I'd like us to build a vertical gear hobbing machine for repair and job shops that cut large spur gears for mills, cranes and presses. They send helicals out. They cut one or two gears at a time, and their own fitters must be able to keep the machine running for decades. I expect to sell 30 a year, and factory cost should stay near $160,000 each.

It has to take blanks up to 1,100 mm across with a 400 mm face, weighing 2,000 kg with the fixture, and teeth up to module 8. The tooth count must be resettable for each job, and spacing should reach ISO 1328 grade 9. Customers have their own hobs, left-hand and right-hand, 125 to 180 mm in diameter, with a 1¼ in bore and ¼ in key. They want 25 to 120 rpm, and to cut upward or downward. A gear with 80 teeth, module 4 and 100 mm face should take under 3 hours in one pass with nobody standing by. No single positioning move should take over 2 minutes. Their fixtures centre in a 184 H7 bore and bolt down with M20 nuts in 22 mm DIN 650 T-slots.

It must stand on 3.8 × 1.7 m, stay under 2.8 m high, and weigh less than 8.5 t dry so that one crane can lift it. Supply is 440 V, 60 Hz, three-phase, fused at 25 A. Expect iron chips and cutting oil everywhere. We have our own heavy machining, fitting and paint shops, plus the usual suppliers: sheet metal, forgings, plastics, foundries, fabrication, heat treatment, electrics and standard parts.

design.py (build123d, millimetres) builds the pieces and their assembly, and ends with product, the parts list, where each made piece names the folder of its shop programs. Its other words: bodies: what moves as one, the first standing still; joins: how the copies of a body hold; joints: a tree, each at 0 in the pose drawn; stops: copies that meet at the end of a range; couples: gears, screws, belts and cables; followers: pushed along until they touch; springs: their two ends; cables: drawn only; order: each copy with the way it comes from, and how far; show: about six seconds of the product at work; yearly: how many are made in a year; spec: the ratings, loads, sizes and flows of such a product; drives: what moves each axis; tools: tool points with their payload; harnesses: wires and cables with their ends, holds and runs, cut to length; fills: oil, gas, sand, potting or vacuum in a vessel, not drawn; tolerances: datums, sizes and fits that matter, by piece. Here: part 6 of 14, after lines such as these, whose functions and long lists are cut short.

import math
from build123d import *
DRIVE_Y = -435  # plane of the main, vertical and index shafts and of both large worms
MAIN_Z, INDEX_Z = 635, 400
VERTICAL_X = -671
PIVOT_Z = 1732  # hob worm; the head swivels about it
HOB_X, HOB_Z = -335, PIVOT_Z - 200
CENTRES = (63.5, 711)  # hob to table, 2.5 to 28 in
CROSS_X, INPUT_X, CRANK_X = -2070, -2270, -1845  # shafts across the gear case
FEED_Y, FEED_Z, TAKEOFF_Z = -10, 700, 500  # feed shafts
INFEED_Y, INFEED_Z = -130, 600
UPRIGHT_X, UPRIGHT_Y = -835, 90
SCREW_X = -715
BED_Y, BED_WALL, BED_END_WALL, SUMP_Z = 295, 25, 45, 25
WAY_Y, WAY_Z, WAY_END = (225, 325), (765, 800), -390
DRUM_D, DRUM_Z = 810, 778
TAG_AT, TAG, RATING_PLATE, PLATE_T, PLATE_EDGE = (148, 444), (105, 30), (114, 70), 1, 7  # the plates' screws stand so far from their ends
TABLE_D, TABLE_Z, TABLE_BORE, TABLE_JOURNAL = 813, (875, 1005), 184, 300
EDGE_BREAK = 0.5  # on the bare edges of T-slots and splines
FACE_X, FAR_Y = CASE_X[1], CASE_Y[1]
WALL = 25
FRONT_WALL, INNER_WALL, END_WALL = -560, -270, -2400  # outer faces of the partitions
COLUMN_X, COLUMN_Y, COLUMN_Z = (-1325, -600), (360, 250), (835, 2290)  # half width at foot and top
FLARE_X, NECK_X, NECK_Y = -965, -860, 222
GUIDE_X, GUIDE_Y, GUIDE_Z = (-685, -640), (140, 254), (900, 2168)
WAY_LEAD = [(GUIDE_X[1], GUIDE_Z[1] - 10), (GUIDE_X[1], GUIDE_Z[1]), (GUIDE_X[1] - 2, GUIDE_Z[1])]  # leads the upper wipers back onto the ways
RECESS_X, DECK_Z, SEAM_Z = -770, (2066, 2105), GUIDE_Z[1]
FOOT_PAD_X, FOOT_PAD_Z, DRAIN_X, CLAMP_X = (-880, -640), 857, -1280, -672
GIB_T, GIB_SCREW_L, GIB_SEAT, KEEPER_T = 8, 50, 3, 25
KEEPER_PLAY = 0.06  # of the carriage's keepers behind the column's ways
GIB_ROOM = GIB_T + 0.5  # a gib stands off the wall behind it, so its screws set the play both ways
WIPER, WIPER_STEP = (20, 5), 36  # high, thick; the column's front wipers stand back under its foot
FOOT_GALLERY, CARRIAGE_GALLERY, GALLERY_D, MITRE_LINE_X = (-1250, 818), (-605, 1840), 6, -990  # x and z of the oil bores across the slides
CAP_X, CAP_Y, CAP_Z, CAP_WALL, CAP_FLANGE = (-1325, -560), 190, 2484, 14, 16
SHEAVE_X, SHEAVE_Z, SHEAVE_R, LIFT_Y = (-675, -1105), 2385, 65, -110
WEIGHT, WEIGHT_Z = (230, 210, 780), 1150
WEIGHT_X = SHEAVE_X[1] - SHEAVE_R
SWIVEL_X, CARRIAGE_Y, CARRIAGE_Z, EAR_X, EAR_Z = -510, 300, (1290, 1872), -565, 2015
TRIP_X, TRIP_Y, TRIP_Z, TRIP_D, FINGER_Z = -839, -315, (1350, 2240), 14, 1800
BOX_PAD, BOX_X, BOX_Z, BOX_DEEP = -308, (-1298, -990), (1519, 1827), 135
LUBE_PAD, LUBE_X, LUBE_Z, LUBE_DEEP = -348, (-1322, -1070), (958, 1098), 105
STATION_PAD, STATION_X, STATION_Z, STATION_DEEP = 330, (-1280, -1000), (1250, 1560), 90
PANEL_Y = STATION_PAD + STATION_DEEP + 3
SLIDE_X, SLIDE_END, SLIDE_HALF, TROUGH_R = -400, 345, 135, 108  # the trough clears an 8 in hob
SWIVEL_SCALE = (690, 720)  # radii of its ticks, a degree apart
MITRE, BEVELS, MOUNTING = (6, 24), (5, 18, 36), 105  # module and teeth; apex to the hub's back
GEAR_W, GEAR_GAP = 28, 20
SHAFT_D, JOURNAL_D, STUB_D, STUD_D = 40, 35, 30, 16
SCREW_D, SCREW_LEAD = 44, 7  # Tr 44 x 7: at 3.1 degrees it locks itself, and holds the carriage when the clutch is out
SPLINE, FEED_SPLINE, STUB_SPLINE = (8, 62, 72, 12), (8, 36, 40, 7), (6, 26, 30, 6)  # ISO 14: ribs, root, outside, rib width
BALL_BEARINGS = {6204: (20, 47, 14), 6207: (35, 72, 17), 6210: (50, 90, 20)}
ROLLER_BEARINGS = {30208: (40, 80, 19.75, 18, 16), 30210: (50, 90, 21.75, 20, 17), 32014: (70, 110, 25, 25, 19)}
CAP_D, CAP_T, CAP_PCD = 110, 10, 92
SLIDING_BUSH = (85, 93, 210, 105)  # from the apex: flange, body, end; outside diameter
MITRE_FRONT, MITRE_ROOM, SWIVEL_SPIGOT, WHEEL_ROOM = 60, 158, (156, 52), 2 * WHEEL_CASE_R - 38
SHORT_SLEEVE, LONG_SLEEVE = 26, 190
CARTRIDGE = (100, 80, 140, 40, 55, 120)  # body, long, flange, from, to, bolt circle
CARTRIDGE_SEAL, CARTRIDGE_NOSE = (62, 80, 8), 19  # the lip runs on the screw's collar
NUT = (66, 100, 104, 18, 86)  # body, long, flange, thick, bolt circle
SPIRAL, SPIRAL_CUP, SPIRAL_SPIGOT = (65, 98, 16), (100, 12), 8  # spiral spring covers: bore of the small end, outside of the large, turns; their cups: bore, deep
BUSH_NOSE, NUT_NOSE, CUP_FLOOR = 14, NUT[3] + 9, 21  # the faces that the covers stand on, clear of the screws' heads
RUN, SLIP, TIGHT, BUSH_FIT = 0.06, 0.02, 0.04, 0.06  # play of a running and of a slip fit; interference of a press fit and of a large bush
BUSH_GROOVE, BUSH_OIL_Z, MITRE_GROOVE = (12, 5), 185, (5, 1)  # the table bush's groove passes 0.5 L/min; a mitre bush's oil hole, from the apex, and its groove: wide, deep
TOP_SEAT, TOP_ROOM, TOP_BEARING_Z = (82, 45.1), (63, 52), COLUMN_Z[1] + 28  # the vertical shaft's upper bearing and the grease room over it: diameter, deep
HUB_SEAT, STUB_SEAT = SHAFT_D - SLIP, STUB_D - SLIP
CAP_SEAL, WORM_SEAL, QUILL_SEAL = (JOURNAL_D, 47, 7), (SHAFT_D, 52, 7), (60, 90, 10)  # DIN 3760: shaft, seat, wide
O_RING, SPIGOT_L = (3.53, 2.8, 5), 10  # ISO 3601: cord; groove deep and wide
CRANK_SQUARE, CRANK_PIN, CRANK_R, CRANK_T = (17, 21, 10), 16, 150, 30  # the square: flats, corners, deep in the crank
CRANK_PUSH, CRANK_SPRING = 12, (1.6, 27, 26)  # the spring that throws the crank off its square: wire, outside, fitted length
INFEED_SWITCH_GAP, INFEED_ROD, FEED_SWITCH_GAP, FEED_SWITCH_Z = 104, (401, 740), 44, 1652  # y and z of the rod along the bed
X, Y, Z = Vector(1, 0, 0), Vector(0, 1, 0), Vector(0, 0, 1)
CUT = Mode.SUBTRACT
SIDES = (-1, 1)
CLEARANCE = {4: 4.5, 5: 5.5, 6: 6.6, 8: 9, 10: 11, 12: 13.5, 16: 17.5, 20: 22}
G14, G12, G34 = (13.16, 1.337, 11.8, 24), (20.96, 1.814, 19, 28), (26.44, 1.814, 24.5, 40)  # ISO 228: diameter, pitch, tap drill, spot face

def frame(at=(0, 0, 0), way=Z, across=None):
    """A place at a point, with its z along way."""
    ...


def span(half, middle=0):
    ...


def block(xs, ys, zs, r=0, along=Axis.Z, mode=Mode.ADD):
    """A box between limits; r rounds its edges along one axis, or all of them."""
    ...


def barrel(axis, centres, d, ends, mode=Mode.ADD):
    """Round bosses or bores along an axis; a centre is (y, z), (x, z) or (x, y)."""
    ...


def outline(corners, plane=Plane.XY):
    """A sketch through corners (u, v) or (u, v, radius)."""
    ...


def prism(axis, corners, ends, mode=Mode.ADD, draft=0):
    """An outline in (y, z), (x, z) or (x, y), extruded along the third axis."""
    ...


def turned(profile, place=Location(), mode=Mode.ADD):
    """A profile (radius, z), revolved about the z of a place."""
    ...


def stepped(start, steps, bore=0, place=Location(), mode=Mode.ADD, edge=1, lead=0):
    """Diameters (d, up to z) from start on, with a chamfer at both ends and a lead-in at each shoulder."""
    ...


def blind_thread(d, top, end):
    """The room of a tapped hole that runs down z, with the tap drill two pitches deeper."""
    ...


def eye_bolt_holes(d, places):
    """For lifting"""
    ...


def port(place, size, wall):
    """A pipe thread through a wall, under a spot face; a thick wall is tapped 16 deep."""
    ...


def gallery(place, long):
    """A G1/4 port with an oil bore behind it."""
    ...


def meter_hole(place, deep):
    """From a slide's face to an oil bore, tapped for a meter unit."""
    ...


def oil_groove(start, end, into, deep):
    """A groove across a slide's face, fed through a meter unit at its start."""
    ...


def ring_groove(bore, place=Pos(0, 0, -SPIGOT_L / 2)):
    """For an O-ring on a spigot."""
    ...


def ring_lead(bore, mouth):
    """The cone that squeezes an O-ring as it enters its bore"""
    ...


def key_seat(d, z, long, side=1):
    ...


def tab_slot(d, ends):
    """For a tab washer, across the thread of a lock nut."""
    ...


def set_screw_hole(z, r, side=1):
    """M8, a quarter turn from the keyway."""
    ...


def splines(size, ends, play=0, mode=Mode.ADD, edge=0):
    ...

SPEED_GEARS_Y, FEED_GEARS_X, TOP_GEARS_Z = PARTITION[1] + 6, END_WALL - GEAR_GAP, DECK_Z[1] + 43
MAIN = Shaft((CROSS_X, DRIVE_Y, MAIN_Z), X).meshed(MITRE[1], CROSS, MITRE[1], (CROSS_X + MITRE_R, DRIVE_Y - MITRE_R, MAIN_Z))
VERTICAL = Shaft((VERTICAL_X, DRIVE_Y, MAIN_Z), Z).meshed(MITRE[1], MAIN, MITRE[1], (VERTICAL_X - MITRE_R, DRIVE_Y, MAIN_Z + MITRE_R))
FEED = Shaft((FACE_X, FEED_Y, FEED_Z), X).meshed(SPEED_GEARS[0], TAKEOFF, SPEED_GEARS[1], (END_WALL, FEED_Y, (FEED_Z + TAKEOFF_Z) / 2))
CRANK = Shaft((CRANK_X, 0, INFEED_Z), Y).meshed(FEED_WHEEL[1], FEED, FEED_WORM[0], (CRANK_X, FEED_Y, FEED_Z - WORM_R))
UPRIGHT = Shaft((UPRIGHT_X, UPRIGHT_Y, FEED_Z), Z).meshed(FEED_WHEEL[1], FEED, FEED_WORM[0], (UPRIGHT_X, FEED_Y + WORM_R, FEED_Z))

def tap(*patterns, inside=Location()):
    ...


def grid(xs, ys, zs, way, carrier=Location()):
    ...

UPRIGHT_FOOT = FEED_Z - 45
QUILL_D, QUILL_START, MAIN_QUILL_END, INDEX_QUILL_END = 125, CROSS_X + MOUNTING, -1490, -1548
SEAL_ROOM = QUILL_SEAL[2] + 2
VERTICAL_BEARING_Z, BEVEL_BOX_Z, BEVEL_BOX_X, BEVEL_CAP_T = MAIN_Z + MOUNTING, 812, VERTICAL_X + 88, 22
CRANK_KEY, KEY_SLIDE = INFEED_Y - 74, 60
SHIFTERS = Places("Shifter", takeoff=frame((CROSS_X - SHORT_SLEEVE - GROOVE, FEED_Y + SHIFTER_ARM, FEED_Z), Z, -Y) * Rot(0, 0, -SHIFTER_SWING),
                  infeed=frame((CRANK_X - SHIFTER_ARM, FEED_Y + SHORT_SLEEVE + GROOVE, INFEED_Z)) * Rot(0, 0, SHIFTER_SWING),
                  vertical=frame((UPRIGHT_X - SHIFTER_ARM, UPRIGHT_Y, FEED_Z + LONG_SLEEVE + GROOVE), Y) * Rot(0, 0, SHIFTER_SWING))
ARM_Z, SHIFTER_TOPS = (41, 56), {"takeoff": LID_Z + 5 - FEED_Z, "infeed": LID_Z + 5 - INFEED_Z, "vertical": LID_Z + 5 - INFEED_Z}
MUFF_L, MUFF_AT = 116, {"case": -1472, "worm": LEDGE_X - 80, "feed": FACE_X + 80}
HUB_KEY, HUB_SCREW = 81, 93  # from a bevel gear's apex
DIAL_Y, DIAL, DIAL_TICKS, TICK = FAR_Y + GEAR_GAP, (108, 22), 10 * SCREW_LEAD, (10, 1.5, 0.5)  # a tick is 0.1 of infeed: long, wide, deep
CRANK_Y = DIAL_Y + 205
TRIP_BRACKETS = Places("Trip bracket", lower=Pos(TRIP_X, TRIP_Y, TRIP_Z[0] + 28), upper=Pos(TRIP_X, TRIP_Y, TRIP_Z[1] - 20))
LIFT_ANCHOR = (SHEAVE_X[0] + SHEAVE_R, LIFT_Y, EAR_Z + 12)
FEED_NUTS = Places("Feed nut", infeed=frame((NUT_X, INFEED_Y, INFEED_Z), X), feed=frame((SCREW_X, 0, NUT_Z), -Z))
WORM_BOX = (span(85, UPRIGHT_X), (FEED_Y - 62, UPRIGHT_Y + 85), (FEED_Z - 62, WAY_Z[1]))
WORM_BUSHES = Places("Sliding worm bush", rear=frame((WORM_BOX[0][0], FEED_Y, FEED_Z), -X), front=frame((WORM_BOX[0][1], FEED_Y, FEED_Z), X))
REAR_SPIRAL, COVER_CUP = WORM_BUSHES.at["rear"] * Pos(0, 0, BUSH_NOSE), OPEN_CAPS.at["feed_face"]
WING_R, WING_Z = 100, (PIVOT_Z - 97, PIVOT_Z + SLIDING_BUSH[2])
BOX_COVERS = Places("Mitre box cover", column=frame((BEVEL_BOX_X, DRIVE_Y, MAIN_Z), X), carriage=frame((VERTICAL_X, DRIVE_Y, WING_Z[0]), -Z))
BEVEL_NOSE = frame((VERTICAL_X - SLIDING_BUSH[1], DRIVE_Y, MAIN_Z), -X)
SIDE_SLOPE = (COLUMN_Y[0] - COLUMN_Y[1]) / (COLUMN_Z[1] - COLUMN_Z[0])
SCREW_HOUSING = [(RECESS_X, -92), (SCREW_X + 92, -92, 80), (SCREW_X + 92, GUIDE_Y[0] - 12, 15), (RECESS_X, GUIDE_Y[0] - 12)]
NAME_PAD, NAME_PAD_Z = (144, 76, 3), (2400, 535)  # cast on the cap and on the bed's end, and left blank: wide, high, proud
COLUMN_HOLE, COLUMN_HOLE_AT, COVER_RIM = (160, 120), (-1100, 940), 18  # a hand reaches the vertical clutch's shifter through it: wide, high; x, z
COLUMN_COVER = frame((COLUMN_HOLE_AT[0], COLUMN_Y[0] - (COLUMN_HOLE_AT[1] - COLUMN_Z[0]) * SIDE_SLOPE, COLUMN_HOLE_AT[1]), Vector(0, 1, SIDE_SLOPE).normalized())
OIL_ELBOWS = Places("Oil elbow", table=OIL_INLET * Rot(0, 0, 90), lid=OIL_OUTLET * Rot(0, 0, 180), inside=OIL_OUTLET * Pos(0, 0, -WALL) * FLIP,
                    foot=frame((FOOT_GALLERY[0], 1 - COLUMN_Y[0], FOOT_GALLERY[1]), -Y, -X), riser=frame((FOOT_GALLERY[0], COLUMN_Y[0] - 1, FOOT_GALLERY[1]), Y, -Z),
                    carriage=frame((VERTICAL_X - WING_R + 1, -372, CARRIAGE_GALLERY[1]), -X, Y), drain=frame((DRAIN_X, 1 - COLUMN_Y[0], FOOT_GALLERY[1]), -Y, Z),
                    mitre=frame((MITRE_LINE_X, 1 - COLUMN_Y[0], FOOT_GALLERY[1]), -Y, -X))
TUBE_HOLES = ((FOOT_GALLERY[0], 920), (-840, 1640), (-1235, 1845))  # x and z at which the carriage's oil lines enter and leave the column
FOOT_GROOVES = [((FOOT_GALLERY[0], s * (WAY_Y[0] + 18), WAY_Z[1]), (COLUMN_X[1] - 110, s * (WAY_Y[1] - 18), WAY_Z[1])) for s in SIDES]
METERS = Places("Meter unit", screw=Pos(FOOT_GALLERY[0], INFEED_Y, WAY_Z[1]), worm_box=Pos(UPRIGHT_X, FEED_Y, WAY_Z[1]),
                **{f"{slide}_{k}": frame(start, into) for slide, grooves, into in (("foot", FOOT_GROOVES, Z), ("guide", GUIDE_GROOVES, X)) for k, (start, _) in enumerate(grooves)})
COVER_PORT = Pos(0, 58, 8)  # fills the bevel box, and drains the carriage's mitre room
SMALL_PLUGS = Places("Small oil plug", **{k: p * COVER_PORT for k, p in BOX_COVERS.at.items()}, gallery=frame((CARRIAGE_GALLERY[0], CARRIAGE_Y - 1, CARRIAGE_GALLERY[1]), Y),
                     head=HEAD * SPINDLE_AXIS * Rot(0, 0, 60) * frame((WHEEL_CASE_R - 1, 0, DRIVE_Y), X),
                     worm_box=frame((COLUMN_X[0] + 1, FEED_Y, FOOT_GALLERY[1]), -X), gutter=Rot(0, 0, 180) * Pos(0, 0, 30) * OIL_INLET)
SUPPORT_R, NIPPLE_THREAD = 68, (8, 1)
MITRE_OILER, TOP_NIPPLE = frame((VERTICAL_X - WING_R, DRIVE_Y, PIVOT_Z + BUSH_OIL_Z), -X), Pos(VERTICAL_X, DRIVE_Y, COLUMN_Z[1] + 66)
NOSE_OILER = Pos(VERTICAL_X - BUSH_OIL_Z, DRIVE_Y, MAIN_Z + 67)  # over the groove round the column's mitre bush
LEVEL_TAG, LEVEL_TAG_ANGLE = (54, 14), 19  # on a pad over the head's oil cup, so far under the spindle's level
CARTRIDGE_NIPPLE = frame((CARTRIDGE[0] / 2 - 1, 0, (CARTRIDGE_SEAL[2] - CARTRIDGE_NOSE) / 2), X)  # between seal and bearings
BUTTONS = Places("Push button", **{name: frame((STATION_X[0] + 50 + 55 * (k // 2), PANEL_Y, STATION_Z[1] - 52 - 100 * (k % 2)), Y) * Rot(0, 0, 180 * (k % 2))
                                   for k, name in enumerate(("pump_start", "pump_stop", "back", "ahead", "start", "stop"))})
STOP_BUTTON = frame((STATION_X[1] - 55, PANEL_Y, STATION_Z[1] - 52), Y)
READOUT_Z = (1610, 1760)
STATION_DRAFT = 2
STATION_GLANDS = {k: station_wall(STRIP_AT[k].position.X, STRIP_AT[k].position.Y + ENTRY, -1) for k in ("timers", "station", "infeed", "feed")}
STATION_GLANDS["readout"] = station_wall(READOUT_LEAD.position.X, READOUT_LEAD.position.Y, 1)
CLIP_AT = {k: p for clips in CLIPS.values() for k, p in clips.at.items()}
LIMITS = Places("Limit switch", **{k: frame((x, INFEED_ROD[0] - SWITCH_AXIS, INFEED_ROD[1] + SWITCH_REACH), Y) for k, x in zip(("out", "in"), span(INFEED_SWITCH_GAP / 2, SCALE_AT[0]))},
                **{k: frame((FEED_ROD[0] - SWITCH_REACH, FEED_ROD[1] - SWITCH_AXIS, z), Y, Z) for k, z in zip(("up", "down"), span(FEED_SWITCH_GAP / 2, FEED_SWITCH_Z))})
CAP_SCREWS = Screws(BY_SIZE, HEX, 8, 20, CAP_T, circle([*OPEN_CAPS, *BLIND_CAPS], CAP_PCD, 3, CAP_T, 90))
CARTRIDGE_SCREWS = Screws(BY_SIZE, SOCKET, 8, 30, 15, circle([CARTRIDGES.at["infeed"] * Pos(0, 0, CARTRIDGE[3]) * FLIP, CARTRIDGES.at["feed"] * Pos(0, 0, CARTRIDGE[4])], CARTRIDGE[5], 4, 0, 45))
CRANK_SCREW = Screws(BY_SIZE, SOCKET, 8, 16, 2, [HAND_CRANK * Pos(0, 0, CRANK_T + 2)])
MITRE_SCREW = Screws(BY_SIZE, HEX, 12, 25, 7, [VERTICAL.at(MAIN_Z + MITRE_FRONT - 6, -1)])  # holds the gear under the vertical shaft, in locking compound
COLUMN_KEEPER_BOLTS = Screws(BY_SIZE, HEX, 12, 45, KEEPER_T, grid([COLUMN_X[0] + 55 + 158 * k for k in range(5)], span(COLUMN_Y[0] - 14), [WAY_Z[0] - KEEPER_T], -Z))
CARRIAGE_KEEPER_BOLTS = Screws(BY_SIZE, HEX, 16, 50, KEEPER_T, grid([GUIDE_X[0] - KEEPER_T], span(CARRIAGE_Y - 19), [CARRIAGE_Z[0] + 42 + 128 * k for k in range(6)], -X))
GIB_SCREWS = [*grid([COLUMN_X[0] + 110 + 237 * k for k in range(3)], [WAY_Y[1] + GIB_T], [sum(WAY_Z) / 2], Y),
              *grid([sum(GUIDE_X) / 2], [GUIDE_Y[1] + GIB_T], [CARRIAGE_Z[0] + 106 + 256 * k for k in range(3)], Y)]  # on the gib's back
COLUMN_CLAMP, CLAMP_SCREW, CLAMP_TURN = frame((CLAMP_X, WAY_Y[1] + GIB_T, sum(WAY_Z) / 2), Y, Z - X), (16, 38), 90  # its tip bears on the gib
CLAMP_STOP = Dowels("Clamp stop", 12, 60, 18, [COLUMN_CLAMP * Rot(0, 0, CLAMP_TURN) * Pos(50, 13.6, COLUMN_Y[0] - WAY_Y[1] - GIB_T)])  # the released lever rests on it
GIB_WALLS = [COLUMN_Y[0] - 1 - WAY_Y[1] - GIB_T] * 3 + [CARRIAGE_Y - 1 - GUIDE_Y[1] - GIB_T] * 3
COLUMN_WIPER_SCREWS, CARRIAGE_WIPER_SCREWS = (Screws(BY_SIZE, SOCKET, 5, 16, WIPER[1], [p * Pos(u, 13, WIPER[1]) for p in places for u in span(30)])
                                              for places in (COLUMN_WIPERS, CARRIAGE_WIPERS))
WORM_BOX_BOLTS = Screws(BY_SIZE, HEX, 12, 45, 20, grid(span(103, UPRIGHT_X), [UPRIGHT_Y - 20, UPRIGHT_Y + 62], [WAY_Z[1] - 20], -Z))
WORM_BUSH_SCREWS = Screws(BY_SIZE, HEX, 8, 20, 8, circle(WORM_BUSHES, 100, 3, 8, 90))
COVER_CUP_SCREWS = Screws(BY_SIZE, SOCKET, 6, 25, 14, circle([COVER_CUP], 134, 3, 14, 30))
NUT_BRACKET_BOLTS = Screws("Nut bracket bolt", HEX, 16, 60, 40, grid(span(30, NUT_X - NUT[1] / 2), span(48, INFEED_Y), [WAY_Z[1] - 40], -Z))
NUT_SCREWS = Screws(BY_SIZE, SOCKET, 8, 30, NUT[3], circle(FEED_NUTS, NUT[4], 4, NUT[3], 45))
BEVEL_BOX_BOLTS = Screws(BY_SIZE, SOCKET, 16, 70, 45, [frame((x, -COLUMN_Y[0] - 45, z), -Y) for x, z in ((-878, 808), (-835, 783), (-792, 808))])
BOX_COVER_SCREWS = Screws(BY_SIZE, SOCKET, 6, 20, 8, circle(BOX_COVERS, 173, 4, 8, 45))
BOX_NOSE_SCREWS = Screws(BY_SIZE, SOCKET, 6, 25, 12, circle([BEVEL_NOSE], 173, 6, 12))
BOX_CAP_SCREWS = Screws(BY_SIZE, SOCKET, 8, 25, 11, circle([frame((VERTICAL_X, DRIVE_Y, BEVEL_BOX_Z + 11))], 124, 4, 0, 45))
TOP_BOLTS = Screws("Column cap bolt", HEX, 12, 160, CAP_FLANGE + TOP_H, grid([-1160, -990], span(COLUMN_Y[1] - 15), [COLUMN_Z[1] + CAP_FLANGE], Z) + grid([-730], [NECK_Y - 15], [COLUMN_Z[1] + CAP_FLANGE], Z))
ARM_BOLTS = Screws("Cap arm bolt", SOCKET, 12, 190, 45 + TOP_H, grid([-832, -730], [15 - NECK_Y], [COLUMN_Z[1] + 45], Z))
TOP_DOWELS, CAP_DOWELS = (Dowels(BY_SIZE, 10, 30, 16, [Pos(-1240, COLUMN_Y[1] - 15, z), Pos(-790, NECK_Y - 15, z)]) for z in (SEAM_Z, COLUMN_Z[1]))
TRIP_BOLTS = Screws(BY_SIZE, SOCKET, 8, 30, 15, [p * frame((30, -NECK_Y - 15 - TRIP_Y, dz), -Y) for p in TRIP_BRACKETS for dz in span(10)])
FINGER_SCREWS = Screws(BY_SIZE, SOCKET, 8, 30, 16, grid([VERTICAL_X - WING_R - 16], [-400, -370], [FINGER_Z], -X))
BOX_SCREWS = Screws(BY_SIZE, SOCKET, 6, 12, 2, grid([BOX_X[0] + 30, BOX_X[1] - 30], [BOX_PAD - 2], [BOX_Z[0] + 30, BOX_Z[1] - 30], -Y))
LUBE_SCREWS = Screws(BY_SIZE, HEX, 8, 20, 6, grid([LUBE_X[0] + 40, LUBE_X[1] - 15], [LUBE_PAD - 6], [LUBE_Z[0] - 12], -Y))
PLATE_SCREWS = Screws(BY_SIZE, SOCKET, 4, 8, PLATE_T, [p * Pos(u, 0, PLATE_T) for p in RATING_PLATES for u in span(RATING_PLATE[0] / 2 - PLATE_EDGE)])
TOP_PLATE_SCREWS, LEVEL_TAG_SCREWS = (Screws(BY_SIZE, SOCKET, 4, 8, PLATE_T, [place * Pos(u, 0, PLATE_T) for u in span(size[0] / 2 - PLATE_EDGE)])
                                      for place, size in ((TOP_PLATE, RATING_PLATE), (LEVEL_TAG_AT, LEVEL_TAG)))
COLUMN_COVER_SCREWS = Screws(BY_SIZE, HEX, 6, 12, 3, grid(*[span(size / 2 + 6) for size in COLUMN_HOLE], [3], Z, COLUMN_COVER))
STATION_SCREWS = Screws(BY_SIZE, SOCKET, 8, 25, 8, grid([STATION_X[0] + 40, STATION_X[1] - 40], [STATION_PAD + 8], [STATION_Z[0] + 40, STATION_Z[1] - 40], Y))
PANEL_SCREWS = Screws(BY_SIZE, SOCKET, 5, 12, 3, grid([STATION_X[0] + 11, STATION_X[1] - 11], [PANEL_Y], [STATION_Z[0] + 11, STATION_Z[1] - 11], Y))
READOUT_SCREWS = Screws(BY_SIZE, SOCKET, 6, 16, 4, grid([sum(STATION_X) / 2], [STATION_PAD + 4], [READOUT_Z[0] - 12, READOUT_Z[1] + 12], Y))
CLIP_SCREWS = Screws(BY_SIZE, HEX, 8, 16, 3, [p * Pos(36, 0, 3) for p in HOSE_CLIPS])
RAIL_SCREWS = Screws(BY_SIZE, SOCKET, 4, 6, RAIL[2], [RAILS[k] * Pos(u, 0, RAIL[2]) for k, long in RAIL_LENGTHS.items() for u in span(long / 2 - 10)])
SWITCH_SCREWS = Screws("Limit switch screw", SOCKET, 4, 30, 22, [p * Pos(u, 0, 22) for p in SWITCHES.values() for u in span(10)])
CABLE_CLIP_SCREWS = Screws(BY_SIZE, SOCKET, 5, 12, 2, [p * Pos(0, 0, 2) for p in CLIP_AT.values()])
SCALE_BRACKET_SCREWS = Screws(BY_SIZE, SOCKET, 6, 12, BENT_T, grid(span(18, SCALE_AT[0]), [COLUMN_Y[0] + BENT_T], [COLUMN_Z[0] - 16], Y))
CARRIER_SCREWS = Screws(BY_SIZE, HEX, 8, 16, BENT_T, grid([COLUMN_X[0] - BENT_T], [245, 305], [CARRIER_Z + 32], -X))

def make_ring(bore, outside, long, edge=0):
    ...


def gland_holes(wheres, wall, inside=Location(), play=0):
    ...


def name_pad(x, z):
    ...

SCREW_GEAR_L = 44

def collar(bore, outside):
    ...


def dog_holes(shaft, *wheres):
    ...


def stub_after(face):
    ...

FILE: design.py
def make_crank_shaft():
    """Drives the infeed screw, by power through its clutch or by the hand crank, while that is pushed onto its square."""
    (flats, corners, deep), shoulder = CRANK_SQUARE, CRANK_Y - CRANK_SPRING[2]
    end = CRANK_Y + deep - CRANK_PUSH
    with BuildPart() as shaft:
        CRANK.steps(INNER_WALL + 6, [(JOURNAL_D, INNER_WALL + WALL), (HUB_SEAT, FAR_Y - WALL), (JOURNAL_D, DIAL_Y), (STUB_SEAT, shoulder), (corners, end), (CRANK_PIN - RUN, CRANK_Y + CRANK_T)])
        key_seat(SHAFT_D, CRANK_KEY + KEY_SLIDE / 2, 56 + KEY_SLIDE)  # long, so that the key slides in after the gear
        key_seat(SHAFT_D, FEED_Y + SHORT_SLEEVE + 28.1, 56)
        with Locations((0, 0, end)):
            with PolarLocations(flats / 2 + 5, 4):
                Box(10, STUB_D, 2 * (end - shoulder), mode=CUT)
        CRANK_SCREW.tap(CRANK.place)
    return shaft.part


def make_infeed_dial():
    long, wide, deep = TICK
    with BuildPart() as dial:
        stepped(0, [DIAL, (54, 44)], STUB_D)
        set_screw_hole(34, 27)
        with BuildSketch(Plane.XY.offset(DIAL[1])):
            with PolarLocations(DIAL[0] / 2, DIAL_TICKS):
                SlotOverall(2 * long, wide)
        extrude(amount=-deep, mode=CUT)
    return dial.part


def make_dial_index():
    top = GEAR_GAP + DIAL[1]
    with BuildPart() as post:
        stepped(-16, [(8 + TIGHT, 0), (14, top)], edge=0.5)
        block(span(8), span(TICK[1] / 2), (top - TICK[2], top), mode=CUT)
    return post.part


def make_hand_crank():
    """It hangs loose on the shaft's end, and drives only while the hand pushes it in"""
    flats, _, deep = CRANK_SQUARE
    with BuildPart() as crank:
        prism("z", [(-26, -26, 25), (26, -26, 60), (CRANK_R + 15, -14, 13), (CRANK_R + 15, 14, 13), (26, 26, 60), (-26, 26, 25)], (0, CRANK_T))
        block(span(flats / 2 + 0.2), span(flats / 2 + 0.2), (0, deep), 3.2, mode=CUT)
        barrel("z", (0, 0), CRANK_PIN, (0, CRANK_T), CUT)
        barrel("z", (CRANK_R, 0), 10, (0, CRANK_T), CUT)
    return crank.part


def make_crank_spring():
    wire, outside, long = CRANK_SPRING
    return make_ring(outside - 2 * wire, outside, long)


SPLINE_END = -455


def quill_journals(end):
    """The seats of a bevel gear and of the two bearings in a shaft housing."""
    d, _, wide = BALL_BEARINGS[6210]
    return [(HUB_SEAT, QUILL_START), (d, QUILL_START + wide + 2), (d - 1, end - SEAL_ROOM - wide - 2), (d, end - SEAL_ROOM)]


def make_main_spline_shaft():
    with BuildPart() as shaft:
        MAIN.steps(CROSS_X + MITRE_FRONT, [*quill_journals(MAIN_QUILL_END), (60, SPLINE_END + 3)])
        splines(SPLINE, (MAIN.z(MAIN_QUILL_END + 25), MAIN.z(SPLINE_END)), edge=EDGE_BREAK)
        key_seat(SHAFT_D, HUB_KEY, 36)
    return shaft.part


def make_index_stub_shaft():
    with BuildPart() as shaft:
        stepped(42, [(d, x - CROSS_X) for d, x in (*quill_journals(INDEX_QUILL_END), (60, MUFF_AT["case"] - MUFF_L / 2), (HUB_SEAT, MUFF_AT["case"]))], lead=0.5)
        key_seat(SHAFT_D, HUB_KEY, 36)
        key_seat(SHAFT_D, MUFF_AT["case"] - MUFF_L / 4 - CROSS_X, 36)
    return shaft.part


def make_slinger():
    """Keeps chips and coolant from the seal."""
    return make_ring(60 - TIGHT, 98, MUFF_AT["case"] - MUFF_L / 2 - INDEX_QUILL_END - 3, 1)


def make_feed_spline_shaft():
    with BuildPart() as shaft:
        FEED.steps(MUFF_AT["feed"], [(STUB_SEAT, SPLINE_END - 12)])
        splines(FEED_SPLINE, (FEED.z(MUFF_AT["feed"] + MUFF_L / 2), FEED.z(SPLINE_END - 15)))
        key_seat(STUB_D, FEED.z(MUFF_AT["feed"] + MUFF_L / 4), 40)
        dog_holes(FEED, "muff_right")
    return shaft.part


INFEED_THREAD, FEED_THREAD, THREAD_START, LOCK_THREAD = 800, 790, -40, (35, 1.5)


def lead_screw(thread, hub):
    """The collar's face is z = 0; the Tr 44 x 7 thread is drawn plain"""
    end = CARTRIDGE[1] + hub
    with BuildPart() as screw:
        stepped(THREAD_START - thread, [(SCREW_D, THREAD_START), (30, -20), (CARTRIDGE_SEAL[0], 0), (SHAFT_D, CARTRIDGE[1]), (HUB_SEAT, end - 1), (LOCK_THREAD[0] - 2.3, end + 1), (LOCK_THREAD[0], end + 11)], lead=0.5)
        key_seat(SHAFT_D, end - 21, 36)
        tab_slot(LOCK_THREAD[0], (end - 10, end + 15))
    return screw.part


def make_infeed_screw():
    return lead_screw(INFEED_THREAD, MOUNTING - MITRE_FRONT)


def make_feed_screw():
    return lead_screw(FEED_THREAD, SCREW_GEAR_L)


def make_thrust_cartridge():
    """Its nose holds a lip seal, and its flange is laid in jointing compound; grease goes in behind the seal and through both bearings"""
    body, long, flange, low, high, pcd = CARTRIDGE
    seat = ROLLER_BEARINGS[30208][2]
    with BuildPart() as cartridge:
        stepped(-CARTRIDGE_NOSE, [(body - RUN, low), (flange, high), (body - RUN, long - 1)])
        stepped(-CARTRIDGE_NOSE, [(80, seat), (68, long - seat), (80, long)], mode=CUT)
        stepped(-12, [(NIPPLE_THREAD[0], 0), (12, 5)], place=CARTRIDGE_NIPPLE, mode=CUT)
        with PolarLocations(pcd / 2, 4, 45):
            Hole(4.5)
    return cartridge.part


def make_cone_spacer():
    """Ground to the length that sets a screw's two bearings, so that the nut can be drawn home"""
    return make_ring(SHAFT_D + 0.2, 49, CARTRIDGE[1] - 2 * ROLLER_BEARINGS[30208][3], 1)


def make_feed_nut():
    body, long, flange, thick, pcd = NUT
    with BuildPart() as nut:
        stepped(-long, [(body - SLIP, 0), (flange, thick), (71, NUT_NOSE), (SPIRAL[0] - 0.2, NUT_NOSE + SPIRAL_SPIGOT)], SCREW_D)
        barrel("z", (0, 0), SCREW_D + 6, (thick, NUT_NOSE + SPIRAL_SPIGOT), CUT)
        with PolarLocations(pcd / 2, 4, 45):
            Hole(4.5)
    return nut.part


def make_cover_cup():
    """Stands over the feed shaft's bearing cap, and centres the rear spiral cover round the coupling"""
    bore, deep = SPIRAL_CUP
    with BuildPart() as cup:
        stepped(0, [(148, COVER_CUP_SCREWS.grip), (120, CUP_FLOOR + deep)])
        stepped(0, [(CAP_D + 1, CUP_FLOOR - 4), (80, CUP_FLOOR), (bore, CUP_FLOOR + deep)], mode=CUT)
        COVER_CUP_SCREWS.clear(inside=COVER_CUP)
    return cup.part


# ================================================================ column
def column_half(z):
    return COLUMN_Y[0] - (z - COLUMN_Z[0]) * SIDE_SLOPE


def column_section(z, wall, front):
    half, neck = column_half(z) - wall, NECK_Y - wall
    side = [(COLUMN_X[0] + wall, half, 35 - wall), (FLARE_X - wall / 2, half, 70), (NECK_X - wall / 2, neck, 30), (front, neck)]
    return outline(side + [(x, -y, *r) for x, y, *r in side[::-1]], Plane.XY.offset(z))


def gib_screw_holes(which):
    for k in which:
        stepped(0, [(10, GIB_WALLS[k]), (22, GIB_WALLS[k] + 5)], place=GIB_SCREWS[k], mode=CUT)


def upper_rooms():
    """For the counterweight's chain and the feed screw's gears"""
    top = COLUMN_Z[1]
    block((COLUMN_X[0] + WALL, FLARE_X + 20), span(COLUMN_Y[1] - 29), (DECK_Z[0], top), 12, mode=CUT)
    block((FLARE_X - 20, GUIDE_X[0] - WALL), span(NECK_Y - 29), (DECK_Z[1], top), 20, mode=CUT)
    barrel("z", [(SCREW_X, 0), (UPRIGHT_X, UPRIGHT_Y)], 166, (DECK_Z[1], top), CUT)

def make_column():
    (x0, x1), z0, z1, half = COLUMN_X, COLUMN_Z[0], SEAM_Z, COLUMN_Y[0]
    closest = HOB_X + CENTRES[0]  # where the table's axis comes at the least centre distance
    with BuildPart() as column:
        loft([column_section(z, 0, GUIDE_X[0]) for z in (z0, z1)], ruled=True)
        prism("z", [(x0, -half, 35), (x1, -half, 8), (x1, half, 8), (x0, half, 35)], (WAY_Z[0] - 0.03, z0))
        block(GUIDE_X, span(GUIDE_Y[1]), GUIDE_Z)
        prism("y", WAY_LEAD, span(GUIDE_Y[1]), CUT)
        block(FOOT_PAD_X, (15 - half, -GUIDE_Y[0] - 20), (z0 - 15, FOOT_PAD_Z), 8, None)
        block((RECESS_X, GUIDE_X[1] + 20), span(GUIDE_Y[0]), (z0, z1), 12, mode=CUT)
        block((RECESS_X - 10, GUIDE_X[0]), span(GUIDE_Y[0]), (DECK_Z[0], z1))
        barrel("z", (SCREW_X, 0), 132, DECK_Z)
        prism("z", SCREW_HOUSING, (DECK_Z[1] - 12, z1))
        for xs, y, zs in ((BOX_X, BOX_PAD, BOX_Z), ((LUBE_X[0] + 25, LUBE_X[1]), LUBE_PAD, (LUBE_Z[0] - 24, LUBE_Z[1])), (STATION_X, STATION_PAD, (STATION_Z[0], READOUT_Z[1] + 25))):  # pads
            block((xs[0] + 8, xs[1] - 8), (y, math.copysign(NECK_Y, y)), zs)
            block((xs[0] - 30, xs[1] + 2), (y, math.copysign(half + 1, y)), zs, mode=CUT)
        for k in ("out", "in"):  # seats of the limit switches
            x, y, z = LIMITS.at[k].position
            block(span(17, x), (half - 10, y), (z - 13, z0))
        x, y, _ = LIMITS.at["up"].position
        prism("z", [(x - 65, NECK_Y), (x - 25, NECK_Y), (x - 25, y - 17, 6), (x + 10, y - 17), (x + 10, y), (x - 55, y)], span(FEED_SWITCH_GAP / 2 + 18, FEED_SWITCH_Z))
        for k in ("scale_2", "scale_3", "scale_4", "station", "infeed"):
            stepped(-45, [(24, 0)], place=CLIP_AT[k])
        # rooms
        loft([column_section(z, WALL, RECESS_X - WALL) for z in (z0, DECK_Z[0])], ruled=True, mode=CUT)
        for s in SIDES:
            block((RECESS_X - 50, GUIDE_X[0] - 5), (s * (GUIDE_Y[0] + 22), s * (NECK_Y - WALL - 1)), (z0, DECK_Z[0]), 12, mode=CUT)
        upper_rooms()
        barrel("z", (SCREW_X, 0), CARTRIDGE[0], DECK_Z, CUT)
        barrel("z", (UPRIGHT_X, UPRIGHT_Y), 72, (WAY_Z[1], DECK_Z[1]), CUT)
        block((x0 + 40, LUBE_X[1]), (-half, WALL - column_half(LUBE_Z[0])), (z0 + 50, LUBE_Z[0] - 26), 8, Axis.Y, CUT)  # core opening
        with BuildSketch(Plane(COLUMN_COVER).offset(1)):
            RectangleRounded(*COLUMN_HOLE, 30)
        extrude(amount=-WALL - 2, mode=CUT)
        stepped(ARM_Z[1], [(44, SHIFTER_TOPS["vertical"])], place=SHIFTERS.at["vertical"])
        stepped(0, [(20, SHIFTER_TOPS["vertical"])], place=SHIFTERS.at["vertical"], mode=CUT)
        block(COLUMN_X, (-WAY_Y[1] - 0.03, WAY_Y[1] + GIB_ROOM), (WAY_Z[0] - 1, WAY_Z[1]), mode=CUT)
        barrel("z", (VERTICAL_X, DRIVE_Y), 174, (BEVEL_BOX_Z - 1, z0), CUT)
        stepped(WAY_Z[0] - 1, [(DRUM_D + 30, TABLE_Z[0] + 5), (TABLE_D + 6, TABLE_Z[1] + 5)], place=Pos(closest, 0, 0), mode=CUT)
        block((x1 - WIPER_STEP, x1), (-WAY_Y[1] - 0.03, WAY_Y[1] + GIB_ROOM), (WAY_Z[1], WAY_Z[1] + WIPER[0] + 2), mode=CUT)
        gib_screw_holes(range(3))
        stepped(0, [CLAMP_SCREW], place=COLUMN_CLAMP, mode=CUT)
        CLAMP_STOP.tight()
        for where in ("foot", "riser"):
            gallery(OIL_ELBOWS.at[where], half)
        block(span(16, DRAIN_X), (28 - half, 60 - half), (FOOT_GALLERY[1] - 8, z0), 6, mode=CUT)  # spent oil gathers in this well
        port(OIL_ELBOWS.at["drain"], G14, 28)
        for start, end in FOOT_GROOVES:
            oil_groove(start, end, Z, FOOT_GALLERY[1] - WAY_Z[1])
        meter_hole(METERS.at["screw"], FOOT_GALLERY[1] - WAY_Z[1])  # drips on the infeed screw
        gallery(SMALL_PLUGS.at["worm_box"], UPRIGHT_X + 4 - COLUMN_X[0])
        meter_hole(METERS.at["worm_box"], FOOT_GALLERY[1] - WAY_Z[1])  # keeps the worm box filled
        gallery(OIL_ELBOWS.at["mitre"], half + FEED_Y + 4)  # for the bevel box
        for spot, s in zip(TUBE_HOLES, (1, -1, -1)):
            barrel("y", spot, 10, (s * GUIDE_Y[0], s * half), CUT)
        eye_bolt_holes(16, grid([-1075], span(COLUMN_Y[1] - 14), [z1], Z) + grid([GUIDE_X[0] - 13], span(160), [z1], Z))
        TOP_DOWELS.tight()
        CARTRIDGE_SCREWS.tap(which=range(4, 8))
        tap(CAP_SCREWS, COLUMN_KEEPER_BOLTS, WORM_BOX_BOLTS, NUT_BRACKET_BOLTS, BEVEL_BOX_BOLTS, TOP_BOLTS, ARM_BOLTS, TRIP_BOLTS, BOX_SCREWS, LUBE_SCREWS,
            PLATE_SCREWS, STATION_SCREWS, READOUT_SCREWS, CLIP_SCREWS, COLUMN_WIPER_SCREWS, SWITCH_SCREWS, CABLE_CLIP_SCREWS, SCALE_BRACKET_SCREWS, CARRIER_SCREWS, COLUMN_COVER_SCREWS)
        RAIL_SCREWS.tap(which=range(10, 12))
    return column.part


def make_column_cover():
    thick = COLUMN_COVER_SCREWS.grip
    with BuildPart() as cover:
        block(*[span(size / 2 + COVER_RIM) for size in COLUMN_HOLE], (0, thick), 12)
        COLUMN_COVER_SCREWS.clear(inside=COLUMN_COVER)
    return cover.part


def make_column_top():
    """Houses the feed screw's gears; the cap's bolts pass through it."""
    zs = (SEAM_Z, COLUMN_Z[1])
    with BuildPart() as top:
        loft([column_section(z, 2, GUIDE_X[0]) for z in zs], ruled=True)
        prism("z", SCREW_HOUSING, zs)
        block((GUIDE_X[0] - 20, GUIDE_X[1] - 6), (0, CAP_Y), zs, 10)
        block((TRIP_X - 10, TRIP_X + 42), (-NECK_Y, 10 - NECK_Y), span(24, TRIP_BRACKETS.at["upper"].position.Z), 4, Axis.Y)
        upper_rooms()
        TOP_BOLTS.clear()
        ARM_BOLTS.clear()
        TOP_DOWELS.hole_and_slot(TOP_DOWELS.deep + 2)
        CAP_DOWELS.tight()
        eye_bolt_holes(12, grid([-1030], span(COLUMN_Y[1] - 15), zs[1:], Z))
        tap(TRIP_BOLTS, TOP_PLATE_SCREWS)
    return top.part


COLUMN_KEEPERS = [Pos(COLUMN_KEEPER_BOLTS.places[4].position.X, s * (COLUMN_Y[0] - 14), WAY_Z[0] - 0.03) * Rot(0, 0, 90 - 90 * s) for s in SIDES]
CARRIAGE_KEEPERS = [frame((GUIDE_X[0] - KEEPER_PLAY, s * (CARRIAGE_Y - 19), CARRIAGE_KEEPER_BOLTS.places[2].position.Z), X, Z * -s) for s in SIDES]


def keeper(long, ys, bolts, place, play=0.03):
    with BuildPart() as strip:
        block(span(long / 2), ys, (play - KEEPER_T, 0))
        bolts.clear(inside=place)
    return strip.part


def make_column_keeper():
    return keeper(700, (BED_Y + 3 - COLUMN_Y[0] + 14, 14), COLUMN_KEEPER_BOLTS, COLUMN_KEEPERS[0])


def make_carriage_keeper():
    return keeper(720, (NECK_Y + 4 - CARRIAGE_Y + 19, 19), CARRIAGE_KEEPER_BOLTS, CARRIAGE_KEEPERS[0], KEEPER_PLAY)


def gib(wide, screws):
    """Along x, with a seat for the tip of each adjusting screw."""
    step = (screws[1].position - screws[0].position).length
    with BuildPart() as strip:
        block(span(320), span(wide / 2), (0.03, GIB_T))
        barrel("z", [(k * step, 0) for k in (-1, 0, 1)], 10.2, (GIB_T - GIB_SEAT, GIB_T), CUT)
    return strip.part


def make_column_gib():
    return gib(WAY_Z[1] - WAY_Z[0] - 1, GIB_SCREWS[:3])


def make_carriage_gib():
    return gib(GUIDE_X[1] - GUIDE_X[0] - 1, GIB_SCREWS[3:])


def make_column_cap():
    (x0, x1), z0, t, edge = CAP_X, COLUMN_Z[1], CAP_WALL, 18
    with BuildPart() as cap:
        prism("y", [(x0, z0 - 50), (x1 - 150, z0 - 50), (x1 - 150, z0), (x1, z0, 20), (x1, CAP_Z, 24), (x0, CAP_Z, 110)], span(CAP_Y))
        fillet([e for e in cap.edges() if abs(abs(e.center().Y) - CAP_Y) < 0.01], edge)
        block(CAP_X, span(CAP_Y), (z0 - 50, z0), mode=CUT)
        extrude(column_section(z0, 0, GUIDE_X[0]), CAP_FLANGE, dir=Z)
        name_pad(x1, NAME_PAD_Z[0])
        block((x1 - 170, GUIDE_X[0]), span(CAP_Y), (z0, z0 + 30))
        prism("z", [(-925, -COLUMN_Y[1] + 5), (VERTICAL_X - 46, DRIVE_Y - 50), (VERTICAL_X + 67, DRIVE_Y + 12), (VERTICAL_X + 20, edge - CAP_Y), (-925, edge - CAP_Y)], (z0, z0 + 62))
        turned([(0, z0), (69, z0), (69, z0 + 66, 10), (0, z0 + 66)], Pos(VERTICAL_X, DRIVE_Y, 0))
        for x in SHEAVE_X:
            prism("y", [(x - 30, z0 + CAP_FLANGE), (x + 30, z0 + CAP_FLANGE), (x + 30, SHEAVE_Z + 30, 29), (x - 30, SHEAVE_Z + 30, 29)], span(CAP_Y + 8))
        prism("y", [(x0 + t, z0), (SCREW_X, z0), (SCREW_X, z0 + t), (x1 - t, z0 + t, 8), (x1 - t, CAP_Z - t, 10), (x0 + t, CAP_Z - t, 96)], span(CAP_Y - t), CUT)
        block((SCREW_X - 10, LIFT_ANCHOR[0] + 18), span(27, LIFT_Y), (z0, z0 + t), 8, mode=CUT)  # passes sheave and chain
        for ys in ((t - 1 - CAP_Y, LIFT_Y - 24.2), (LIFT_Y + 24.2, LIFT_Y + 60)):  # bosses of the sheaves
            for x in SHEAVE_X:
                prism("y", [(x - 28, CAP_Z - t), (x - 28, SHEAVE_Z - 28, 27), (x + 28, SHEAVE_Z - 28, 27), (x + 28, CAP_Z - t)], ys)
        block((WEIGHT_X - 25, WEIGHT_X - 11), span(30, LIFT_Y), (SHEAVE_Z - 20, CAP_Z - t))  # keeps the chain on its sheave
        barrel("y", [(x, SHEAVE_Z) for x in SHEAVE_X], 30, (-CAP_Y - 8, LIFT_Y + 60), CUT)
        barrel("y", (-760, CAP_Z - 27), 8, (-CAP_Y, t - CAP_Y), CUT)  # to oil the chain
        barrel("x", [(y, z0 + 50) for y in (105, 125)], 8, (x1 - t, x1), CUT)  # tapped for a lamp
        stepped(0, [TOP_SEAT, TOP_ROOM], place=Pos(VERTICAL_X, DRIVE_Y, z0), mode=CUT)
        nipple_hole(TOP_NIPPLE, 20)
        TOP_BOLTS.clear()
        ARM_BOLTS.clear(20)
        CAP_DOWELS.hole_and_slot(CAP_FLANGE)
        eye_bolt_holes(12, grid(SHEAVE_X, [LIFT_Y + 42], [CAP_Z], Z))
    return cap.part


def make_sheave():
    with BuildPart() as sheave:
        stepped(-24, [(2 * SHEAVE_R, -19), (2 * SHEAVE_R - 22, 19), (2 * SHEAVE_R, 24)], 30.1)
    return sheave.part


def make_sheave_pin():
    with BuildPart() as pin:
        stepped(0, [(30 + TIGHT, CAP_Y + 12 + LIFT_Y + 60)], edge=2)
    return pin.part


def make_counterweight():
    with BuildPart() as weight:
        block(span(WEIGHT[0] / 2), span(WEIGHT[1] / 2), (0, WEIGHT[2]), 25)
        add(blind_thread(16, WEIGHT[2], WEIGHT[2] - 32), mode=CUT)
    return weight.part


def make_top_bush():
    with BuildPart() as bush:
        stepped(-32, [(88, 0), (TOP_SEAT[0] + TIGHT, 45)], 51)
        stepped(TOP_BEARING_Z - COLUMN_Z[1] - 4, [(63, TOP_BEARING_Z - COLUMN_Z[1]), (BALL_BEARINGS[6207][1] + TIGHT, 45)], mode=CUT)  # for a greased ball bearing; pressing closes it to size
    return bush.part


def make_bevel_box():
    """Slides with the column and turns the drive from the main shaft up the vertical one."""
    x, end, wall = VERTICAL_X, BEVEL_NOSE.position.X, -COLUMN_Y[0]
    with BuildPart() as box:
        barrel("x", (DRIVE_Y, MAIN_Z), 188, (end, BEVEL_BOX_X))
        prism("z", [(x - 86, DRIVE_Y - 86, 80), (x + 86, DRIVE_Y - 86, 80), (x + 86, wall, 25), (x - 86, wall, 25)], (MAIN_Z, BEVEL_BOX_Z))
        barrel("z", (x, DRIVE_Y), 168, (MAIN_Z, MAIN_Z + 88))
        block((-905, x), (wall - 62, wall), (MAIN_Z + 120, COLUMN_Z[0] - 6), 8, Axis.Y)
        block(span(90, x), (DRIVE_Y - 90, wall), (BEVEL_BOX_Z, COLUMN_Z[0]), mode=CUT)
        stepped(end, [(MITRE_ROOM, end + SPIGOT_L), (MITRE_ROOM + 4, BEVEL_BOX_X - SPIGOT_L), (MITRE_ROOM, BEVEL_BOX_X)], place=frame((0, DRIVE_Y, MAIN_Z), X), mode=CUT)
        turned([(0, MAIN_Z + 20), (78, MAIN_Z + 20), (78, MAIN_Z + 72), (63, MAIN_Z + 87), (39, MAIN_Z + 87), (39, VERTICAL_BEARING_Z), (45, VERTICAL_BEARING_Z), (45, BEVEL_BOX_Z), (0, BEVEL_BOX_Z)],
               Pos(x, DRIVE_Y, 0), CUT)
        for mouth in (BEVEL_NOSE, BOX_COVERS.at["column"]):
            ring_lead(MITRE_ROOM, mouth)
        BEVEL_BOX_BOLTS.clear(18)
        BOX_COVER_SCREWS.tap(which=range(4))
        tap(BOX_CAP_SCREWS, BOX_NOSE_SCREWS)
    return box.part


def make_bevel_box_nose():
    long, bore, spigot = SLIDING_BUSH[2] - SLIDING_BUSH[1], SLIDING_BUSH[3] / 2, (MITRE_ROOM - SLIP) / 2
    with BuildPart() as nose:
        turned([(bore, 0), (66, 0), (66, -SPIGOT_L), (spigot, -SPIGOT_L), (spigot, 0), (94, 0), (94, 12), (79, 12), (66, long), (bore, long)])
        ring_groove(MITRE_ROOM)
        nipple_seat(BEVEL_NOSE.inverse() * NOSE_OILER, 16)
        BOX_NOSE_SCREWS.clear(inside=BEVEL_NOSE)
    return nose.part


def make_bevel_box_cap():
    deep = BEVEL_BOX_Z - VERTICAL_BEARING_Z - BALL_BEARINGS[6210][2]
    with BuildPart() as cap:
        stepped(-deep, [(90 - RUN, 0), (170, 13), (150, BEVEL_CAP_T)], 78, edge=2)
        barrel("z", (0, 0), QUILL_SEAL[1], (BEVEL_CAP_T - QUILL_SEAL[2], BEVEL_CAP_T), CUT)
        BOX_CAP_SCREWS.clear(12, Pos(VERTICAL_X, DRIVE_Y, BEVEL_BOX_Z))
    return cap.part


def make_mitre_box_cover():
    """Its stand pipe keeps the oil from the spline."""
    with BuildPart() as cover:
        stepped(-85, [(84, -SPIGOT_L), (MITRE_ROOM - 0.1, 0), (188, 8)], SPLINE[2] + 2)
        ring_groove(MITRE_ROOM)
        port(COVER_PORT, G14, 8 + SPIGOT_L)
        BOX_COVER_SCREWS.clear(inside=BOX_COVERS.at["column"], which=range(4))
    return cover.part


def make_sliding_mitre_bush():
    (flange, body, end, outside), (wide, deep) = SLIDING_BUSH, MITRE_GROOVE
    with BuildPart() as bush:
        stepped(flange, [(122, body), (outside + BUSH_FIT, BUSH_OIL_Z - 4), (outside - 4, BUSH_OIL_Z + 4), (outside + BUSH_FIT, end)], 90)
        barrel("x", (0, BUSH_OIL_Z), 4, (0, outside), CUT)  # from the groove round its back to the journal
        block((0, 45 + deep), span(wide / 2), (flange, end), mode=CUT)  # spreads the oil along the journal
        block((0, outside), span(wide / 2), (flange, flange + deep), mode=CUT)  # and leads it over the thrust face into the bath
    return bush.part


SPLINE_Z = (928, COLUMN_Z[1] - 34)


def make_vertical_spline_shaft():
    with BuildPart() as shaft:
        VERTICAL.steps(MAIN_Z + MITRE_FRONT + 1, [(HUB_SEAT, VERTICAL_BEARING_Z), (50, VERTICAL_BEARING_Z + 20), (60, SPLINE_Z[1]), (50, TOP_BEARING_Z - 6), (44, TOP_BEARING_Z), (JOURNAL_D, TOP_BEARING_Z + 20)])
        splines(SPLINE, (VERTICAL.z(SPLINE_Z[0]), VERTICAL.z(SPLINE_Z[1] - 20)), edge=EDGE_BREAK)
        MITRE_SCREW.tap(VERTICAL.place)
        key_seat(SHAFT_D, HUB_KEY, 36)
    return shaft.part


def make_shaft_sleeve():
    return make_ring(60 - TIGHT, 78, SPLINE_Z[0] - BEVEL_BOX_Z - 24, 2)


def make_worm_box():
    xs, ys, zs = WORM_BOX
    with BuildPart() as box:
        block(xs, ys, zs, 12)
        block(span(120, UPRIGHT_X), (UPRIGHT_Y - 38, ys[1]), (zs[1] - 20, zs[1]), 12)
        stepped(UPRIGHT_FOOT - 5, [(60, UPRIGHT_FOOT), (72, FEED_Z - 22), (144, zs[1])], place=Pos(UPRIGHT_X, UPRIGHT_Y, 0), mode=CUT)
        barrel("x", (FEED_Y, FEED_Z), 82, xs, CUT)
        barrel("z", (UPRIGHT_X, FEED_Y), 10, (FEED_Z, zs[1]), CUT)  # oil from the column stands 14 up the worm, and leaves through its bushes
        WORM_BOX_BOLTS.clear()
        WORM_BUSH_SCREWS.tap()
    return box.part


def make_sliding_worm_bush():
    with BuildPart() as bush:
        stepped(-35, [(82 - SLIP, 0), (116, 8), (74, BUSH_NOSE), (SPIRAL[0] - 0.2, BUSH_NOSE + SPIRAL_SPIGOT)], 52)
        block((0, 27.5), span(2.5), (-35, BUSH_NOSE + SPIRAL_SPIGOT), mode=CUT)  # oil groove, level with the axis
        WORM_BUSH_SCREWS.clear(inside=WORM_BUSHES.at["rear"], which=range(3))
    return bush.part


def make_upright_shaft():
    with BuildPart() as shaft:
        UPRIGHT.steps(UPRIGHT_FOOT - 2, [(JOURNAL_D, UPRIGHT_FOOT + 17), (HUB_SEAT, DECK_Z[1] - WALL), (JOURNAL_D, TOP_GEARS_Z), *stub_after(TOP_GEARS_Z)])
        key_seat(SHAFT_D, LONG_SLEEVE + 28.1, 56)
        key_seat(STUB_D, UPRIGHT.z(TOP_GEARS_Z + GEAR_W / 2), 22)
    return shaft.part


def make_nut_bracket():
    """It hangs under the column at -y"""
    ends, top, place = (-NUT[1], 0), WAY_Z[1] - INFEED_Z, FEED_NUTS.at["infeed"]
    under = top - NUT_BRACKET_BOLTS.grip
    with BuildPart() as bracket:
        prism("z", [(-66, top), (-66, under), (-22, under, 8), (-22, 0), (22, 0), (22, under, 8), (66, under), (66, top)], ends)
        barrel("z", (0, 0), 108, ends)
        barrel("z", (0, 0), NUT[0], ends, CUT)
        NUT_BRACKET_BOLTS.clear(inside=place)
        NUT_SCREWS.tap(place, range(4))
    return bracket.part


def make_trip_bracket():
    foot = -NECK_Y - TRIP_Y
    with BuildPart() as bracket:
        prism("z", [(-16, -19, 10), (16, -19, 10), (16, foot - 15, 6.5), (39, foot - 15), (39, foot), (-8, foot), (-8, 30, 10), (-16, 16)], span(20))
        Hole(TRIP_D / 2)
        barrel("y", (0, 0), 8, (-20, 0), CUT)
        TRIP_BOLTS.clear(inside=TRIP_BRACKETS.at["lower"], which=range(2))
    return bracket.part


def make_trip_rod():
    with BuildPart() as rod:
        stepped(0, [(TRIP_D, TRIP_Z[1] - TRIP_Z[0])])
    return rod.part


def make_trip_dog():
    return collar(TRIP_D, 44)


def make_trip_finger():
    back = VERTICAL_X - WING_R
    with BuildPart() as finger:
        prism("z", [(back, -414), (back, TRIP_Y - 10), (TRIP_X - 14, TRIP_Y - 10), (TRIP_X - 14, TRIP_Y - 30, 8), (back - 16, TRIP_Y - 30, 8), (back - 16, -414)], span(10, FINGER_Z))
        FINGER_SCREWS.clear()
    return finger.part


def name_plate(wide, high):
    with BuildPart() as plate:
        block(span(wide / 2), span(high / 2), (0, PLATE_T), 5)
        barrel("z", [(u, 0) for u in span(wide / 2 - PLATE_EDGE)], CLEARANCE[PLATE_SCREWS.d], (0, PLATE_T), CUT)
    return plate.part


def make_rating_plate():
    return name_plate(*RATING_PLATE)


def make_oil_chart():
    return name_plate(*RATING_PLATE)


def make_oil_level_tag():
    return name_plate(*LEVEL_TAG)


def make_instruction_tag():
    return name_plate(*TAG)


STATION = frame((sum(STATION_X) / 2, STATION_PAD + STATION_DEEP, sum(STATION_Z) / 2), -Y)


def station_shell(stock=0):
    """From the rim at z = 0 to the back, with two degrees of draft."""
    wide, high, grow = STATION_X[1] - STATION_X[0], STATION_Z[1] - STATION_Z[0], stock * math.tan(math.radians(STATION_DRAFT))
    with BuildPart() as shell:
        for wall, r, back, mode in ((0, 8, STATION_DEEP + stock, Mode.ADD), (8, 32, STATION_DEEP - 8, CUT)):
            with BuildSketch(Plane.XY.offset(-stock)):
                RectangleRounded(wide + 2 * (grow - wall), high + 2 * (grow - wall), r + grow)
            extrude(amount=back + stock, taper=STATION_DRAFT, mode=mode)
    return shell.part


def make_button_station():
    shell = station_shell()
    with BuildPart() as box:
        add(shell)
        gland_holes(STATION_GLANDS, 10, STATION)
        STATION_SCREWS.clear(inside=STATION)
        RAIL_SCREWS.drill(RAIL_SCREWS.d, (-10, 0), STATION, None)
        PANEL_SCREWS.tap(STATION)
    return box.part

def make_button_panel():
    with BuildPart() as panel:
        block(STATION_X, (STATION_PAD + STATION_DEEP, PANEL_Y), STATION_Z, 8, Axis.Y)
        with Locations(*BUTTONS, STOP_BUTTON):
            Hole(22.3 / 2)  # 22 hole
        PANEL_SCREWS.clear()
    return panel.part


# ================================================================ carriage and head
ARC_LIP = 32
SCALE_ZERO = math.degrees(math.asin((HOB_Z + SLIDE_HALF - PIVOT_Z) / SWIVEL_SCALE[1]))  # the scale is read at the head's upper edge
